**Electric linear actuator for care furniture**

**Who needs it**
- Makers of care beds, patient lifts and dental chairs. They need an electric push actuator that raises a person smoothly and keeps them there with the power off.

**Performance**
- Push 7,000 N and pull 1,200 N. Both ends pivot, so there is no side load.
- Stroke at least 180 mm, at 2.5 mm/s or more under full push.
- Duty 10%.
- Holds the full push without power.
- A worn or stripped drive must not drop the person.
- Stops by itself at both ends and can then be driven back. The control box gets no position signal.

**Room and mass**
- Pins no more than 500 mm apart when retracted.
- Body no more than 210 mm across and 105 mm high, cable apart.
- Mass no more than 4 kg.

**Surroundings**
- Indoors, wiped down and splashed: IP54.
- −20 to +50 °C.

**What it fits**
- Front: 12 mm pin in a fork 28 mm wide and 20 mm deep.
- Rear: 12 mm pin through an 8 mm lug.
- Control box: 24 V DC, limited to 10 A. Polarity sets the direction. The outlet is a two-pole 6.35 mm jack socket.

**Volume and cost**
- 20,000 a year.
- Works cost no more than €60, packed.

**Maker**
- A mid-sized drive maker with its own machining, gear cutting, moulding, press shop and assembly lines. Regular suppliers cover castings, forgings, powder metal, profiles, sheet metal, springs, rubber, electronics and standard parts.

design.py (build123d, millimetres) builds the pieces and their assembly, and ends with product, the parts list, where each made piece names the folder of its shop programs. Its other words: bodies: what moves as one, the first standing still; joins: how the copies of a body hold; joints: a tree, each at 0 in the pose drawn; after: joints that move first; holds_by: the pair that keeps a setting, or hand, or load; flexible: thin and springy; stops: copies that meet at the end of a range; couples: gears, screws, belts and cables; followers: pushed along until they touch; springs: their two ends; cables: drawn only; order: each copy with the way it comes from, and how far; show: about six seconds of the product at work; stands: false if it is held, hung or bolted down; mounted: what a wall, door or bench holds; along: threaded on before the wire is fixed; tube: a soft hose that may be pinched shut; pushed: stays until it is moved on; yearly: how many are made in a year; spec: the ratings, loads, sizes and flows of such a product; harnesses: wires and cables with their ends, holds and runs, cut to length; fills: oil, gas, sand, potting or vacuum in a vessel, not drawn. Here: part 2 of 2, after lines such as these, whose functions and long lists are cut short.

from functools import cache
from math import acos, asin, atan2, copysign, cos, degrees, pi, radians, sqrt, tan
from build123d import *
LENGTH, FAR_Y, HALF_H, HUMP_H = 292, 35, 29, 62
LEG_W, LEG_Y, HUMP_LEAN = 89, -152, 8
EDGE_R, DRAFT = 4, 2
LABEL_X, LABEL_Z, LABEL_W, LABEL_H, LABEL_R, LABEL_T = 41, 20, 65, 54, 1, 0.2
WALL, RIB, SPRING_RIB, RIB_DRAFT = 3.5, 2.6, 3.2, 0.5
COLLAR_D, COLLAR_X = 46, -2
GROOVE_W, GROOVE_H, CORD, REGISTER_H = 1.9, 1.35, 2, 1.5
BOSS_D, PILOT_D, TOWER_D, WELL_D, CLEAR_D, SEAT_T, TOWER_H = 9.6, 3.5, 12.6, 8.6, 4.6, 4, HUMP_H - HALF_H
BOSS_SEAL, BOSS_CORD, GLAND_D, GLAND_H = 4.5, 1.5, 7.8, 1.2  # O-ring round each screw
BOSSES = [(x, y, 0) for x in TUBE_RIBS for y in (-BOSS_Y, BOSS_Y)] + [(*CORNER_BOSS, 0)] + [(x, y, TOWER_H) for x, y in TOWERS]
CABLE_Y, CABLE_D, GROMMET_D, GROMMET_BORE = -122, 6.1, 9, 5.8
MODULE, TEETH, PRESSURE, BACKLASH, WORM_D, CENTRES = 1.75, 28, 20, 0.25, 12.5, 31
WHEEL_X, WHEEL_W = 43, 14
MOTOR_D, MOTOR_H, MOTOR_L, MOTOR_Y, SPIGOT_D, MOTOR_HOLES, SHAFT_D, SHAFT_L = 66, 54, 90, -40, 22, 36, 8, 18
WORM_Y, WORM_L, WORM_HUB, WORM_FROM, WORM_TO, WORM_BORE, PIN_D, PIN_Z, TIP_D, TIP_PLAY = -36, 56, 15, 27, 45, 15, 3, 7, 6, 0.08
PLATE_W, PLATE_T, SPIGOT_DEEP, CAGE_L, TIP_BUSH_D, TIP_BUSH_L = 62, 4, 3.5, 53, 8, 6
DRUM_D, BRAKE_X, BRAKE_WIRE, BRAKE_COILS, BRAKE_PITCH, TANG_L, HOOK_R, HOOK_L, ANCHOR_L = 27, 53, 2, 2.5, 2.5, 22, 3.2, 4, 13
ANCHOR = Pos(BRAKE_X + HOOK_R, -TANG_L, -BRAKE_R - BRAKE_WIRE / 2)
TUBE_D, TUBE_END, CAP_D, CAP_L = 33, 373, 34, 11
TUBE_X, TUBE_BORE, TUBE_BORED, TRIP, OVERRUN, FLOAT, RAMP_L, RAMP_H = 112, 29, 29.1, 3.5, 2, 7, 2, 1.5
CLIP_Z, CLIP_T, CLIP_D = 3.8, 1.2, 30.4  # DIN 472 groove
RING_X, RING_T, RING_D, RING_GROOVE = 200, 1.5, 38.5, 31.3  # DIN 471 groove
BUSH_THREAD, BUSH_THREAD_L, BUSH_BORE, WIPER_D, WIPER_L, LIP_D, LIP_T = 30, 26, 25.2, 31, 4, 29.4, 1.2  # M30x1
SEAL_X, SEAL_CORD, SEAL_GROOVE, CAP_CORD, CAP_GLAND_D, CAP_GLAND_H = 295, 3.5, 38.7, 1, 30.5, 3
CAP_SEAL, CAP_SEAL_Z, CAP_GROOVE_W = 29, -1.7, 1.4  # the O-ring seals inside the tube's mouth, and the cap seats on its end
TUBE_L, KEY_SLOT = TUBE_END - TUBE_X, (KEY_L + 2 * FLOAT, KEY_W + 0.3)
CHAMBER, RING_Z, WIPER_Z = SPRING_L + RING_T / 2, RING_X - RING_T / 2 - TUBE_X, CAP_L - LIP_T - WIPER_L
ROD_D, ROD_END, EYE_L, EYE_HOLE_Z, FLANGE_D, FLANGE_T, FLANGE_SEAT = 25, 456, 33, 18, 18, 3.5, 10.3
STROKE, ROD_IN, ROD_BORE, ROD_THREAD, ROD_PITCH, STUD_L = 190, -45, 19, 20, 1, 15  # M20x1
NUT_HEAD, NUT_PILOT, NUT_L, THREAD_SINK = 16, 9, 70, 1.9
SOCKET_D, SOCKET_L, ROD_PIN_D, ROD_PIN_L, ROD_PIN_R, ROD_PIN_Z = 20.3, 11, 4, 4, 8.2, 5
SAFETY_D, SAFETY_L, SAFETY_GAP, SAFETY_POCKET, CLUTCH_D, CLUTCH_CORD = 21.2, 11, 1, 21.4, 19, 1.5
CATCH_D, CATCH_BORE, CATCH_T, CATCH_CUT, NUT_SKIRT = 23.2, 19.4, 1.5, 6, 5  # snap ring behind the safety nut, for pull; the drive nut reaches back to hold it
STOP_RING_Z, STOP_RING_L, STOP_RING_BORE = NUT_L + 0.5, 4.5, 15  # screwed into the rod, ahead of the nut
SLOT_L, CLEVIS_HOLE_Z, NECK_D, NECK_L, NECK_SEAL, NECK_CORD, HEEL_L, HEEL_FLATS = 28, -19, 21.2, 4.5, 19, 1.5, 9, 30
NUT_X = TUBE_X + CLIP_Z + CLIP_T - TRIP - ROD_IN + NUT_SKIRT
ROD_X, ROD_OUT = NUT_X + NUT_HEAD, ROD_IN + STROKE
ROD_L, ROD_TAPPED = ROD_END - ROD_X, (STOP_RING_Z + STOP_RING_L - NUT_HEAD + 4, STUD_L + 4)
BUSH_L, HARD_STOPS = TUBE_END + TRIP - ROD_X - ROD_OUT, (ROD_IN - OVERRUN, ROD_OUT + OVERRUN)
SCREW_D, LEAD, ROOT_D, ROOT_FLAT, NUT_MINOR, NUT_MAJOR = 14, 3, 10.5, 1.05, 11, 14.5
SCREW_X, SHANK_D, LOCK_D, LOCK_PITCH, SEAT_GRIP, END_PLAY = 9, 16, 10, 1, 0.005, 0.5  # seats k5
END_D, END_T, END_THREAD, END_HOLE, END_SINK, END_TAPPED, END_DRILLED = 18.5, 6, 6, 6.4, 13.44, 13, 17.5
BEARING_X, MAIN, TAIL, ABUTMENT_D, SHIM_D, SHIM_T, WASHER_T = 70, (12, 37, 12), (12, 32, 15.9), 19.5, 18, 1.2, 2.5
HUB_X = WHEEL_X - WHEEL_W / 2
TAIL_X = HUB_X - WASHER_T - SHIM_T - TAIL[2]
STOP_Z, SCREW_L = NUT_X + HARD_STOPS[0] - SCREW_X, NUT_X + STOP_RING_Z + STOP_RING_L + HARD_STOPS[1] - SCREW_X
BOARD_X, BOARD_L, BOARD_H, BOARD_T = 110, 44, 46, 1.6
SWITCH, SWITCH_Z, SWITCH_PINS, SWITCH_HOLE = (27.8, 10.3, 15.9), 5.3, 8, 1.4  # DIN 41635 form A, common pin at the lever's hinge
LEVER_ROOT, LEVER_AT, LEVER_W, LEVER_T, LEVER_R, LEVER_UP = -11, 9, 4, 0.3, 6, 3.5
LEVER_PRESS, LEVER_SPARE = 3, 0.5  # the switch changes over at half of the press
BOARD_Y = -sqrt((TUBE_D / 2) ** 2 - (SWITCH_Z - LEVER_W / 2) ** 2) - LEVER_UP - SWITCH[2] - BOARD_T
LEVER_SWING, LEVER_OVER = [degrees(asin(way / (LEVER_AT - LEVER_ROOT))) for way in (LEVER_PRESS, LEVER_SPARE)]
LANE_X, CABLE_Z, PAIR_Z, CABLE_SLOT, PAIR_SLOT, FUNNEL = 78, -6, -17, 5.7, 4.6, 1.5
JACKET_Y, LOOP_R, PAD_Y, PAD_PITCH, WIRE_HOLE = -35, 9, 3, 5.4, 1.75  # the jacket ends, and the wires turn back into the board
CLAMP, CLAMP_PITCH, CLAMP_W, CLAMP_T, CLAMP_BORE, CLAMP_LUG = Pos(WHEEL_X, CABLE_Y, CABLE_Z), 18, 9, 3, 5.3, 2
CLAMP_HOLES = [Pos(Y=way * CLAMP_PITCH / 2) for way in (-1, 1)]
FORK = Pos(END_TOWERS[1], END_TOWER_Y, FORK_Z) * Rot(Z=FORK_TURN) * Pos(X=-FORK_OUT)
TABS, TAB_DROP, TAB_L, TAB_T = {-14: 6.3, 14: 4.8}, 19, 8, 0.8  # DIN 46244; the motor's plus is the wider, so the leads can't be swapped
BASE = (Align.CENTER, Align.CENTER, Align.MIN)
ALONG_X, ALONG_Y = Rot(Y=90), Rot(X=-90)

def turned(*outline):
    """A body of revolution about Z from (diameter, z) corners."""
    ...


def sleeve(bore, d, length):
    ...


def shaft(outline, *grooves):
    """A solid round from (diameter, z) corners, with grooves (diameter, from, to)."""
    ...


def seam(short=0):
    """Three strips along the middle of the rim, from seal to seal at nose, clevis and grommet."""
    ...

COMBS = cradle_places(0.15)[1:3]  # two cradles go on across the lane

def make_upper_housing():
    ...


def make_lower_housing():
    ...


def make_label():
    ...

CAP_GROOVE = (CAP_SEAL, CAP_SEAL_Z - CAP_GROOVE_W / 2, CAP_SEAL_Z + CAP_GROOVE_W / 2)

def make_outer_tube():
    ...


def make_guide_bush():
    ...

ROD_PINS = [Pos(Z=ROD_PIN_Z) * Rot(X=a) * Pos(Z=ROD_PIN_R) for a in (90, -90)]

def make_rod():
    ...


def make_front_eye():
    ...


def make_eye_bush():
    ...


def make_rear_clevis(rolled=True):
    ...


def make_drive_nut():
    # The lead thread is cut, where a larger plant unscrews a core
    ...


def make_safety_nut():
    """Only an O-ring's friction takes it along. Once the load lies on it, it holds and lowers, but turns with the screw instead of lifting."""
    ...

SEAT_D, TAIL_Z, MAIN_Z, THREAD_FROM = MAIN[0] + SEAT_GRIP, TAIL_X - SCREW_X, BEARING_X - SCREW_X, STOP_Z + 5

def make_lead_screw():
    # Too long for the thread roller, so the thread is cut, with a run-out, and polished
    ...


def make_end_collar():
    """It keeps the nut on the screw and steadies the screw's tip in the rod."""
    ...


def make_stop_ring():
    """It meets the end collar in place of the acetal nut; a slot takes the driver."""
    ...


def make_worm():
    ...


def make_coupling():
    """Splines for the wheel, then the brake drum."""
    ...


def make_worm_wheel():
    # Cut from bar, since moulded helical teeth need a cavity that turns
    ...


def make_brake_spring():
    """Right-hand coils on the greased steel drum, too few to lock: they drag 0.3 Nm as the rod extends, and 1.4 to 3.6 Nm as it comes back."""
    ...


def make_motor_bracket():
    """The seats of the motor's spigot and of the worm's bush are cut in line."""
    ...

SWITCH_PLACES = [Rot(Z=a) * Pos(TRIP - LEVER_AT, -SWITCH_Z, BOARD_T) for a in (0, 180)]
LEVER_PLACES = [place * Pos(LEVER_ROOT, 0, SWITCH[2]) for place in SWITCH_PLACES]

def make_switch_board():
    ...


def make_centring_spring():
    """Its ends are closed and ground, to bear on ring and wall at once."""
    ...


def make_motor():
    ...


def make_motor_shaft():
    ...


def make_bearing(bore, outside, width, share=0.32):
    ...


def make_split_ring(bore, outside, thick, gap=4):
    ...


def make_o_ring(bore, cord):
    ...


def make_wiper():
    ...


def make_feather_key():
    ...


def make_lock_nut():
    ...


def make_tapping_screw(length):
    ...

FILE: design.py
def make_socket_screw(outline, key):
    with BuildPart() as screw:
        add(shaft(outline))
        with BuildSketch(Plane.XY.offset(outline[-1][1])):
            RegularPolygon(key / 2, 6, major_radius=False)
        extrude(amount=-2.2, mode=Mode.SUBTRACT)
    return screw.part


def make_limit_switch():
    with BuildPart() as switch:
        Box(*SWITCH, align=BASE)
        with GridLocations(SWITCH_PINS, 0, 3, 1):
            Cylinder(SWITCH_HOLE / 2 - 0.1, 5.8)
        with Locations((LEVER_ROOT, 0, SWITCH[2])):
            Box(1.2, LEVER_W + 0.06, 4, mode=Mode.SUBTRACT)
    return switch.part


def make_switch_lever():
    """A strip with a crest, about its hinge."""
    with BuildPart() as lever:
        for inset, mode in ((0, Mode.ADD), (LEVER_T, Mode.SUBTRACT)):
            with BuildSketch(Plane.XZ):
                with Locations((LEVER_AT - LEVER_ROOT, LEVER_UP - LEVER_R)):
                    Circle(LEVER_R - inset)
                split(bisect_by=Plane.ZX.offset(LEVER_SPARE - inset))
                with Locations((inset, LEVER_SPARE + LEVER_T - inset)):
                    Rectangle(LEVER_AT - LEVER_ROOT, 2.5, align=(Align.MIN, Align.MAX))
            extrude(amount=LEVER_W / 2, both=True, mode=mode)
    return lever.part


def make_grommet():
    return turned((GROMMET_BORE, -6), (GROMMET_D, -6), (13, -2), (13, 0), (GROMMET_D, 0), (GROMMET_D, WALL + 0.1), (13, WALL + 0.1), (13, 6), (GROMMET_BORE, 6))


def make_cord_clamp():
    with BuildPart() as clamp:
        with BuildSketch():
            SlotCenterToCenter(CLAMP_PITCH, CLAMP_W, rotation=90)
        extrude(amount=CLAMP_T)
        with Locations(ALONG_X):
            Cylinder(CABLE_D / 2 + 2, CLAMP_W)
            Hole(CLAMP_BORE / 2)
        split(bisect_by=Plane.XY)
        with Locations(CLAMP_HOLES):
            Hole(CLEAR_D / 2)
    return clamp.part


def make_plug():
    """Two-pole 6.35 mm jack, IEC 60603-11."""
    return turned((0, 0), (8, 0), (12, 12), (12, 36), (6.35, 36), (6.35, 58), (4.8, 60), (6, 63), (3, 66), (0, 66))


def make_seam_cord(k):
    with BuildPart() as cord:
        extrude(seam(0.4)[k], CORD, dir=(0, 0, 1))
    return cord.part


def on_axis(x):
    return Pos(x, 0, HALF_H) * ALONG_X


def on_worm(y):
    return Pos(WHEEL_X, y, HALF_H + CENTRES) * ALONG_Y


ON_SEAM = Pos(Z=HALF_H)
ON_BOARD = Pos(BOARD_X, BOARD_Y, HALF_H) * ALONG_Y
PLUG_AT, CABLE_L = (220, 44, 6), 360
CABLE_WAY = (150, 28, -6), (70, -35, -16), (-5, -102, -13), (-28, -114, 7), (-22, -120, 23)  # the free cable hangs under the housing

if __name__ == "__main__":
    main_inner, main_outer = make_bearing(*MAIN)
    tail_inner, tail_outer = make_bearing(*TAIL, 0.5)
    spring, eye_bush, switch, lever = make_centring_spring(), make_eye_bush(), make_limit_switch(), make_switch_lever()
    housing_screw, short_screw, boss_seal = make_tapping_screw(19), make_tapping_screw(ANCHOR_L), make_o_ring(BOSS_SEAL, BOSS_CORD)
    motor_screw = make_socket_screw([(3.1, -10), (4, -9.5), (4, 0), (7, 0), (7, 4)], 3)
    end_screw = make_socket_screw([(4.8, -16), (END_THREAD, -15.4), (END_THREAD, (END_THREAD - END_SINK) / 2), (END_SINK, 0)], 4)
    shim, rod_pin = sleeve(MAIN[0] + 0.1, SHIM_D, SHIM_T), make_split_ring(ROD_PIN_D - 1.6, ROD_PIN_D + 0.04, ROD_PIN_L, 0.3)
    assembly = Compound(children=[
        ON_SEAM * make_lower_housing(),  # Lower housing-1
        ON_SEAM * make_upper_housing(),  # Upper housing-1
        *[ON_SEAM * Pos(x, y, z - SEAT_T) * Rot(X=180) * housing_screw for x, y, z in BOSSES],  # Housing screw
        *[ON_SEAM * Pos(x, y, z - GLAND_H + BOSS_CORD / 2) * boss_seal for x, y, z in BOSSES],  # Boss seal
        ON_SEAM * Pos(Z=-GROOVE_H) * make_seam_cord(0),  # Rear seam seal-1
        ON_SEAM * Pos(Z=-GROOVE_H) * make_seam_cord(1),  # Far seam seal-1
        ON_SEAM * Pos(Z=-GROOVE_H) * make_seam_cord(2),  # Near seam seal-1
        ON_SEAM * Pos(LABEL_X, LEG_Y) * Rot(X=90 - DRAFT) * Pos(0, LABEL_Z) * make_label(),  # Label-1
        on_axis(COLLAR_X) * make_rear_clevis(),  # Rear clevis-1
        on_axis(COLLAR_X + NECK_L / 2) * make_o_ring(NECK_SEAL, NECK_CORD),  # Clevis seal-1
        on_worm(MOTOR_Y) * make_motor(),  # Motor-1
        on_worm(MOTOR_Y) * make_motor_shaft(),  # Motor shaft-1
        on_worm(MOTOR_Y) * make_motor_bracket(),  # Motor bracket-1
        *[on_worm(MOTOR_Y + PLATE_T) * place * motor_screw for place in GridLocations(MOTOR_HOLES, 0, 2, 1)],  # Motor screw
        on_worm(MOTOR_Y + CAGE_L) * sleeve(TIP_D, TIP_BUSH_D + 0.03, TIP_BUSH_L),  # Worm bush-1
        on_worm(WORM_Y) * make_worm(),  # Worm-1
        on_worm(WORM_Y + PIN_Z) * ALONG_X * Pos(Z=-7) * make_split_ring(PIN_D - 1.2, PIN_D + 0.04, 14, 0.3),  # Worm pin-1
        on_axis(SCREW_X) * make_lead_screw(),  # Lead screw-1
        on_axis(SCREW_X) * make_feather_key(),  # Feather key-1
        on_axis(SCREW_X + SCREW_L) * make_end_collar(),  # End collar-1
        on_axis(SCREW_X + SCREW_L + END_T) * end_screw,  # End screw-1
        on_axis(BEARING_X + MAIN[2]) * shim,  # Thrust washer-1
        on_axis(BEARING_X) * main_inner,  # Main bearing inner-1
        on_axis(BEARING_X) * main_outer,  # Main bearing outer-1
        on_axis(HUB_X) * make_coupling(),  # Coupling-1
        on_axis(HUB_X) * make_worm_wheel(),  # Worm wheel-1
        on_axis(BRAKE_X) * make_brake_spring(),  # Brake spring-1
        ON_SEAM * ANCHOR * Pos(Z=BRAKE_WIRE) * short_screw,  # Anchor screw-1
        on_axis(HUB_X - WASHER_T) * sleeve(13, 24, WASHER_T),  # Wheel washer-1
        on_axis(TAIL_X + TAIL[2]) * shim,  # Thrust washer-2
        on_axis(TAIL_X) * Rot(X=180) * make_lock_nut(),  # Lock nut-1
        on_axis(TAIL_X) * tail_inner,  # Tail bearing inner-1
        on_axis(TAIL_X) * tail_outer,  # Tail bearing outer-1
        on_axis(NUT_X) * make_drive_nut(),  # Drive nut-1
        on_axis(NUT_X) * make_safety_nut(),  # Safety nut-1
        on_axis(NUT_X - SAFETY_GAP - CATCH_T) * make_split_ring(CATCH_BORE, CATCH_D, CATCH_T, CATCH_CUT),  # Catch ring-1
        on_axis(NUT_X + SAFETY_L / 2) * make_o_ring(CLUTCH_D, CLUTCH_CORD),  # Friction ring-1
        on_axis(ROD_X) * make_rod(),  # Rod-1
        on_axis(NUT_X + STOP_RING_Z) * make_stop_ring(),  # Stop ring-1
        *[on_axis(ROD_X) * place * rod_pin for place in ROD_PINS],  # Rod pin
        on_axis(ROD_END) * make_front_eye(),  # Front eye-1
        *[on_axis(ROD_END + EYE_HOLE_Z) * Rot(X=a) * Pos(Z=FLANGE_SEAT) * eye_bush for a in (90, -90)],  # Eye bush
        on_axis(TUBE_X) * make_outer_tube(),  # Outer tube-1
        on_axis(TUBE_END) * make_guide_bush(),  # Guide bush-1
        on_axis(TUBE_END + CAP_SEAL_Z) * make_o_ring(CAP_SEAL, CAP_CORD),  # Cap seal-1
        on_axis(TUBE_END + WIPER_Z) * make_wiper(),  # Wiper-1
        on_axis(TUBE_X + CLIP_Z) * make_split_ring(25, CLIP_D, CLIP_T),  # Stop clip-1
        on_axis(RING_X - RING_T / 2) * make_split_ring(RING_GROOVE, RING_D, RING_T),  # Locking ring-1
        *[on_axis(x) * spring for x in (RING_X - CHAMBER, RING_X + RING_T / 2)],  # Centring spring
        on_axis(SEAL_X) * make_o_ring(TUBE_D, SEAL_CORD),  # Nose seal-1
        ON_BOARD * make_switch_board(),  # Switch board-1
        *[ON_BOARD * place * switch for place in SWITCH_PLACES],  # Limit switch
        ON_BOARD * LEVER_PLACES[0] * lever,  # Switch lever-1
        ON_BOARD * LEVER_PLACES[1] * Rot(Y=-LEVER_SWING) * lever,  # Switch lever-2
        Pos(0, CABLE_Y) * on_axis(0) * make_grommet(),  # Grommet-1
        ON_SEAM * CLAMP * make_cord_clamp(),  # Cord clamp-1
        *[ON_SEAM * CLAMP * at * Pos(Z=CLAMP_T) * short_screw for at in CLAMP_HOLES],  # Clamp screw
        Pos(PLUG_AT) * ALONG_X * make_plug(),  # Plug-1
    ])


def spot(x, y, z, on=Pos()):
    """A point given from the seam, or from a place in the housing."""
    return (ON_SEAM * on * Pos(x, y, z)).position


def comb_holds(z):
    return {name: {"by": "Lower housing-1", "at": spot(LANE_X, y, z), "along": FAR} for name, y in zip(("front comb", "rear comb"), COMBS)}


COMB_SPAN, LOOP_TIP = COMBS[0] - COMBS[1], (LANE_X + LOOP_R, JACKET_Y + LOOP_R)


def made(name, material, finish, **more):
    return {name: {"folder": name.lower().replace(" ", "_"), "material": material, "finish": finish, **more}}


def thread(male, d, pitch, start, end):
    return {"male": male, "d": d, "pitch": pitch, "from": [0, 0, start], "to": [0, 0, end]}


def put(*copies, way=None, travel=60, **more):
    return {"put": list(copies), **({"from": way, "travel": travel} if way else {}), **more}


UP, DOWN, FRONT, REAR, FAR, NEAR = [0, 0, 1], [0, 0, -1], [1, 0, 0], [-1, 0, 0], [0, 1, 0], [0, -1, 0]
AXIS, WORM_AXIS = [0, 0, HALF_H], [WHEEL_X, 0, HALF_H + CENTRES]
MOTOR_TURN = 360 * TEETH / LEAD  # degrees of the motor for 1 mm of the rod
MOTOR = "permanent-magnet DC motor 24 V 160 W, 1700 rpm, 0.9 Nm, S3 10%, flatted can 66 x 54, with thrust bearing, suppression capacitors, thermal cut-out and two quick-connect tabs"
AMPS = 9.6  # at the motor's rated torque
MICROSWITCH = "miniature changeover microswitch 16 A 30 V DC, simulated-roller lever, board pins"
TAIL_BEARING = {"bought": "double-row angular contact ball bearing 3201 A 2RS, 12x32x15.9", "material": "bearing steel 100Cr6", "finish": "steel"}
SEAM_SEAL = {"bought": "closed-cell foam rubber sealing cord 2 mm", "material": "foam", "finish": "black rubber"}
STEEL = "free-cutting steel 11SMnPb30"
GREASE = "synthetic lithium grease with PTFE"  # NLGI 2, -40 to 120 C: for life on screw, nuts, tube ribs, worm and brake drum

product = {
    "name": "Electric linear actuator with worm gear",
    "yearly": 20000,
    "pieces": {
        **made("Lower housing", "PA6-GF30", "#23282a plastic"),
        **made("Upper housing", "PA6-GF30", "#23282a plastic"),
        **made("Label", "PET", "#c4c8d4 plastic", flexible=True),
        **made("Rear clevis", "steel C45", "chrome", set=True),
        **made("Motor bracket", "zinc", "zinc"),
        **made("Worm", "steel C45", "steel"),
        **made("Lead screw", "steel C45", "steel",
               threads=[thread(True, LOCK_D, LOCK_PITCH, 0, TAIL_Z), thread(False, END_THREAD, 1, SCREW_L, SCREW_L - END_TAPPED)]),
        **made("End collar", STEEL, "steel"),
        **made("Stop ring", STEEL, "steel", threads=[thread(True, ROD_THREAD, ROD_PITCH, 0, STOP_RING_L)]),
        **made("Coupling", "sintered steel", "steel"),
        **made("Worm wheel", "acetal (POM)", "white plastic"),
        **made("Brake spring", "spring steel", "steel", flexible=True),
        **made("Drive nut", "acetal (POM)", "white plastic", threads=[thread(True, ROD_THREAD, ROD_PITCH, NUT_HEAD + NUT_PILOT, NUT_L)]),
        **made("Safety nut", "steel C45", "blackened steel"),
        **made("Rod", "aluminium 6063-T6", "black anodised",  # hard anodised
               threads=[thread(False, ROD_THREAD, ROD_PITCH, SOCKET_L, ROD_TAPPED[0]), thread(False, ROD_THREAD, ROD_PITCH, ROD_L, ROD_L - ROD_TAPPED[1])]),
        **made("Front eye", STEEL, "chrome", threads=[thread(True, ROD_THREAD, ROD_PITCH, -STUD_L, -3)]),
        **made("Eye bush", "sintered stainless steel", "stainless steel"),
        **made("Outer tube", "aluminium 6063-T6", "black anodised", threads=[thread(False, BUSH_THREAD, 1, TUBE_L - CAP_GLAND_H, TUBE_L - BUSH_THREAD_L - 2)]),
        **made("Guide bush", "acetal (POM)", "black plastic", threads=[thread(True, BUSH_THREAD, 1, -BUSH_THREAD_L, CAP_GROOVE[1])]),
        **made("Centring spring", "spring steel", "steel"),
        **made("Switch board", "FR4", "green plastic"),
        "Motor": {"bought": MOTOR, "material": "steel", "finish": "zinc steel", "grams": 1250,
                  "threads": [{"male": False, "d": 4, "pitch": 0.7, "from": [x, 0, 0], "to": [x, 0, -8]} for x in (-MOTOR_HOLES / 2, MOTOR_HOLES / 2)]},
        "Motor shaft": {"bought": MOTOR, "material": "steel", "finish": "steel", "grams": 45},
        "Limit switch": {"bought": MICROSWITCH, "finish": "black plastic", "grams": 6},
        "Switch lever": {"bought": MICROSWITCH, "finish": "stainless steel", "grams": 0.3},
        "Main bearing inner": {"bought": "BEARING 6301"},
        "Main bearing outer": {"bought": "BEARING 6301"},
        "Tail bearing inner": TAIL_BEARING,
        "Tail bearing outer": TAIL_BEARING,
        "Housing screw": {"bought": "TAPPING 4.2x19"},
        "Anchor screw": {"bought": "TAPPING 4.2x13"},
        "Motor screw": {"bought": "ISO4762 M4x10"},
        "Worm pin": {"bought": "slotted spring pin ISO 8752 3x14", "material": "spring steel", "finish": "blackened steel"},  # 3.3 across when free, drawn as fitted
        "Rod pin": {"bought": "slotted spring pin ISO 8752 4x4", "material": "spring steel", "finish": "blackened steel"},  # 4.4 across when free, drawn as fitted
        "Feather key": {"bought": "parallel key DIN 6885 A 4x4x22", "material": "steel", "finish": "steel"},
        "End screw": {"bought": "ISO10642 M6x16"},
        "Wheel washer": {"bought": "ISO7089 M12"},
        "Lock nut": {"bought": "ISO4035 M10x1"},
        "Nose seal": {"bought": "ORING 33x3.5"},
        "Clevis seal": {"bought": "ORING 19x1.5"},
        "Friction ring": {"bought": "ORING 19x1.5"},
        "Cap seal": {"bought": "ORING 29x1"},
        "Boss seal": {"bought": "ORING 4.5x1.5"},
        "Worm bush": {"bought": "wrapped plain bush ISO 3547 6x8x6, PTFE lined", "material": "bronze", "finish": "bronze"},
        "Thrust washer": {"bought": "support washer DIN 988 S12x18", "material": "spring steel", "finish": "steel"},
        "Stop clip": {"bought": "internal circlip DIN 472 29x1.2", "material": "spring steel", "finish": "blackened steel", "flexible": True},
        "Catch ring": {"bought": "internal snap ring without lugs for a 23.2 mm groove, 1.5 thick", "material": "spring steel", "finish": "blackened steel"},
        "Locking ring": {"bought": "external snap ring without lugs for a 33 mm shaft, 1.5 thick", "material": "spring steel", "finish": "blackened steel"},
        "Wiper": {"bought": "rod wiper seal 25x31x4", "material": "rubber NBR", "finish": "black rubber"},
        "Grommet": {"bought": "strain-relief grommet for 6 mm cable", "material": "rubber", "finish": "black rubber"},
        "Cord clamp": {"bought": "nylon cord clamp for 6 mm cable, two holes 18 apart", "material": "PA6", "finish": "white plastic"},
        "Clamp screw": {"bought": "TAPPING 4.2x13"},
        "Plug": {"bought": "two-pole 6.35 mm jack plug, moulded on 2 x 1 mm2 cable, 24 V 10 A", "finish": "black plastic", "grams": 20},
        "Rear seam seal": SEAM_SEAL, "Far seam seal": SEAM_SEAL, "Near seam seal": SEAM_SEAL,
    },
    "bodies": {
        "frame": ["Lower housing-1"],
        "rotor": ["Motor shaft-1", "Worm-1", "Worm pin-1"],
        "spindle": ["Lead screw-1", "Feather key-1", "End collar-1", "End screw-1", "Thrust washer-1", "Thrust washer-2", "Main bearing inner-1",
                    "Coupling-1", "Worm wheel-1", "Wheel washer-1", "Lock nut-1", "Tail bearing inner-1"],
        "ram": ["Rod-1", "Rod pin-1", "Rod pin-2", "Drive nut-1", "Safety nut-1", "Friction ring-1", "Catch ring-1", "Stop ring-1", "Front eye-1", "Eye bush-1", "Eye bush-2"],
        "tube": ["Outer tube-1", "Guide bush-1", "Cap seal-1", "Wiper-1", "Stop clip-1", "Locking ring-1"],
        "out lever": ["Switch lever-1"],
        "in lever": ["Switch lever-2"],
    },
    "joins": [
        ["Worm pin-1", "Worm-1", "press"], ["Worm pin-1", "Motor shaft-1", "press"], ["Worm bush-1", "Motor bracket-1", "press"],
        ["Main bearing inner-1", "Lead screw-1", "press"], ["Tail bearing inner-1", "Lead screw-1", "press"],
        ["Rear clevis-1", "Tail bearing outer-1", "stake"], *[[f"Rod pin-{k}", piece, "press"] for k in (1, 2) for piece in ("Rod-1", "Drive nut-1")],
        ["Eye bush-1", "Front eye-1", "press"], ["Eye bush-2", "Front eye-1", "press"], ["Wiper-1", "Guide bush-1", "snap"],
        ["Friction ring-1", "Safety nut-1", "press"], ["Friction ring-1", "Drive nut-1", "press"],
        ["Catch ring-1", "Drive nut-1", "snap"], ["Stop clip-1", "Outer tube-1", "snap"], ["Locking ring-1", "Outer tube-1", "snap"],
        ["Label-1", "Upper housing-1", "glue"],  # it bends over the seam and sticks to both halves
        ["Stop ring-1", "Rod-1", "glue"], ["Front eye-1", "Rod-1", "glue"], ["Motor screw-1", "Motor-1", "glue"], ["Motor screw-2", "Motor-1", "glue"],  # thread lock
        ["Lock nut-1", "Lead screw-1", "glue"], ["End screw-1", "Lead screw-1", "glue"],  # thread lock
        ["Limit switch-1", "Switch board-1", "solder"], ["Limit switch-2", "Switch board-1", "solder"],
    ],
    "joints": [
        {"name": "motor", "type": "hinge", "on": "frame", "moves": "rotor", "at": WORM_AXIS, "axis": NEAR, "range": [end * MOTOR_TURN for end in HARD_STOPS]},
        {"name": "screw", "type": "hinge", "on": "frame", "moves": "spindle", "at": AXIS, "axis": REAR, "holds_by": ["Brake spring-1", "Coupling-1"]},
        {"name": "stroke", "type": "slide", "on": "frame", "moves": "ram", "at": AXIS, "axis": FRONT, "range": HARD_STOPS},
        {"name": "float", "type": "slide", "on": "frame", "moves": "tube", "at": AXIS, "axis": FRONT, "range": [-FLOAT, FLOAT]},
        *[{"name": f"{end} limit", "type": "hinge", "on": "frame", "moves": f"{end} lever", "at": (ON_BOARD * place).position, "axis": axis,
           "range": [free - LEVER_SWING - LEVER_OVER, free]} for end, place, axis, free in zip(("out", "in"), LEVER_PLACES, (UP, DOWN), (LEVER_SWING, 0))],
    ],
    "couples": [
        {"follows": "screw", "drive": "motor", "ratio": 1 / TEETH, "between": ["Worm wheel-1", "Worm-1"]},
        {"follows": "stroke", "drive": "screw", "ratio": LEAD / 360, "between": ["Drive nut-1", "Lead screw-1"]},
    ],
    "followers": [
        {"joint": "float", "between": ["Guide bush-1", "Drive nut-1"], "pushed": True},  # retracting, the nut pushes the stop clip; the springs centre the tube again
        {"joint": "out limit", "between": ["Switch lever-1", "Outer tube-1"], "toward": 1},
        {"joint": "in limit", "between": ["Switch lever-2", "Outer tube-1"], "toward": 1},
    ],
    "stops": [
        {"joint": "stroke", "at": HARD_STOPS[0], "between": ["Safety nut-1", "Lead screw-1"]},
        {"joint": "stroke", "at": HARD_STOPS[1], "between": ["Stop ring-1", "End collar-1"]},
        *[{"joint": "float", "at": at, "between": ["Outer tube-1", "Lower housing-1"]} for at in (-FLOAT, FLOAT)],
    ],
    "fills": [{"in": "Outer tube-1", "of": GREASE, "litres": 0.01}, {"in": "Lower housing-1", "of": GREASE, "litres": 0.015}],
    "springs": [{"copy": f"Centring spring-{k}", "from": ["frame", [RING_X + way * CHAMBER, 0, HALF_H]], "to": ["tube", [RING_X + way * RING_T / 2, 0, HALF_H]]}
                for k, way in ((1, -1), (2, 1))],
    "harnesses": [
        {"name": "Motor leads", "after": "@board",
         "ends": {"J2": {"board": "Switch board-1", "ref": "J2", "after": "Switch board-1"},
                  **{pole: {"on": "Motor-1", "by": f"flag {width}", "at": (on_worm(MOTOR_Y) * Pos(x, TAB_DROP, -MOTOR_L - TAB_L / 2)).position,
                            "out": DOWN, "row": NEAR, "after": "@motor", "keyed": "tab width"} for pole, (x, width) in zip(("plus", "minus"), TABS.items())}},
         "holds": {**comb_holds(PAIR_Z), "fork": {"by": "Lower housing-1", "at": spot(0, 0, 0, FORK), "along": FORK.y_axis.direction}},
         "runs": [["J2", 37, spot(*LOOP_TIP, PAIR_Z), "front comb"],
                  {"via": ["front comb", COMB_SPAN, "rear comb", 66, spot(LANE_X, -100, PAIR_Z), "fork"], "cover": "sleeve"},
                  ["fork", 68, spot(41, -142, -18), "plus"], ["fork", 37, spot(54, -138, -10), "minus"]],  # slack to draw the flags off their tabs
         "wires": [["MOTOR", "J2.1", "plus.1", "1 mm2 red", AMPS], ["RETURN", "J2.2", "minus.1", "1 mm2 black", AMPS]]},
        {"name": "Supply cable", "after": "Grommet-1",
         "ends": {"plug": {"on": "Plug-1", "by": "mould", "at": PLUG_AT, "out": REAR},
                  "jacket": {"by": "strip", "at": spot(LANE_X, JACKET_Y, CABLE_Z), "along": FAR},
                  "J1": {"board": "Switch board-1", "ref": "J1", "after": "Switch board-1"}},
         "holds": {"grommet": {"by": "Grommet-1", "at": spot(0, CABLE_Y, 0), "along": FRONT},
                   "clamp": {"by": "Cord clamp-1", "at": spot(0, 0, 0, CLAMP), "along": FRONT, "after": "Cord clamp-1"}, **comb_holds(CABLE_Z)},
         "runs": [["plug", CABLE_L, *CABLE_WAY, "grommet", 44, "clamp", 76, "rear comb", COMB_SPAN, "front comb", JACKET_Y - COMBS[0], "jacket"],
                  ["jacket", 31, spot(*LOOP_TIP, CABLE_Z), "J1"]],
         "wires": [["SUPPLY", "jacket.1", "J1.1", "1 mm2 brown", AMPS], ["RETURN", "jacket.2", "J1.2", "1 mm2 blue", AMPS]],
         "cables": [{"kind": "2x1 PUR cable", "d": CABLE_D, "from": "plug", "to": "jacket",
                     "cores": [["SUPPLY", "tip", "1", "brown", AMPS], ["RETURN", "sleeve", "2", "blue", AMPS]]}]},
    ],
    "order": [
        {"group": "bracket", "steps": [put("Motor bracket-1"), put("Worm bush-1", way=FAR)]},
        {"group": "motor", "steps": [put("Motor-1", "Motor shaft-1"), put("Worm-1", way=FAR), put("Worm pin-1", way=FRONT),
                                     put("@bracket", way=FAR), put("Motor screw-1", "Motor screw-2", way=FAR, travel=70)]},
        {"group": "cap", "steps": [put("Guide bush-1"), put("Cap seal-1", way=REAR), put("Wiper-1", way=FRONT)]},
        {"group": "tube", "steps": [put("Outer tube-1"), put("Locking ring-1", way=REAR, travel=100), put("Centring spring-1", way=REAR, travel=100),
                                    put("Centring spring-2", "Nose seal-1", way=FRONT, travel=180), put("@cap", way=FRONT)]},
        {"group": "brake", "steps": [put("Coupling-1"), put("Brake spring-1", way=FRONT)]},
        {"group": "clevis", "steps": [put("Rear clevis-1"), put("Clevis seal-1", way=REAR)]},
        {"group": "safety", "steps": [put("Safety nut-1"), put("Friction ring-1", way=FRONT)]},
        {"group": "rod", "steps": [put("Rod-1"), put("Stop ring-1", way=REAR)]},
        {"group": "spindle", "steps": [
            put("Drive nut-1"), put("@safety", way=REAR), put("Catch ring-1", way=REAR), put("Lead screw-1", way=REAR, travel=231, lead=LEAD, at=AXIS),
            put("@rod", way=FRONT, travel=220), put("End collar-1", way=FRONT, travel=90), put("End screw-1", way=FRONT, travel=90),
            # the rod is run home and turned back until the eye lines up with the nut's grooves, then both are drilled and pinned
            put("Front eye-1", way=FRONT), put("Rod pin-1", way=NEAR), put("Rod pin-2", way=FAR),
            put("@tube", way=FRONT, travel=380), put("Stop clip-1", way=REAR, travel=120),
            put("Thrust washer-1", way=REAR, travel=80), put("Main bearing inner-1", "Main bearing outer-1", way=REAR, travel=80), put("Feather key-1", way=DOWN),
            put("@brake", way=REAR, travel=70), put("Worm wheel-1", way=REAR), put("Wheel washer-1", way=REAR), put("Thrust washer-2", way=REAR),
            put("Tail bearing inner-1", "Tail bearing outer-1", way=REAR), put("Lock nut-1", way=REAR), put("@clevis", way=REAR),
            put("Eye bush-1", way=NEAR), put("Eye bush-2", way=FAR)]},
        {"group": "board", "steps": [put("Switch board-1"), *[put(f"Limit switch-{k}", f"Switch lever-{k}", way=FAR) for k in (1, 2)]]},
        put("Lower housing-1"), put("@spindle", way=UP, travel=70), put("Anchor screw-1", way=UP),
        put("@board", way=UP), put("Grommet-1", "Plug-1", way=UP, travel=100),  # both harnesses come soldered to the board, the grommet threaded on
        put("Cord clamp-1", way=UP), put("Clamp screw-1", "Clamp screw-2", way=UP), put("@motor", way=UP),
        put("Rear seam seal-1", "Far seam seal-1", "Near seam seal-1", way=UP, travel=70),
        put(*[f"Boss seal-{k + 1}" for k in range(len(BOSSES))], way=UP, travel=70),
        put("Upper housing-1", way=UP, travel=70), put(*[f"Housing screw-{k + 1}" for k in range(len(BOSSES))], way=DOWN, travel=85), put("Label-1", way=NEAR),
    ],
    "show": [{"move": {"motor": ROD_OUT * MOTOR_TURN}, "seconds": 2, "steady": True},
             {"move": {"motor": ROD_IN * MOTOR_TURN}, "seconds": 3, "steady": True},
             {"move": {"motor": 0}, "seconds": 1, "steady": True}],
    "stands": False,
    "mounted": ["Rear clevis-1"],
    "spec": {"volts": 24, "watts": 230, "ip": 54, "celsius": [-26, 65], "rpm": 1700,
             "mates": [["Front eye-1", "eye for a 12 mm pin in a fork 28 wide and 20 deep"], ["Rear clevis-1", "fork for an 8 mm lug and a 12 mm pin"], ["Plug-1", "6.35 mm jack"]],
             "work": [{"drive": "motor", "by": "motor", "out": "stroke", "travel": STROKE, "newtons": 8000, "rated": 900}],
             "loads": [{"on": "Front eye-1", "newtons": newtons, "way": way, "at": [ROD_END + EYE_HOLE_Z, 0, HALF_H]} for newtons, way in ((8000, REAR), (1500, FRONT))]},
}
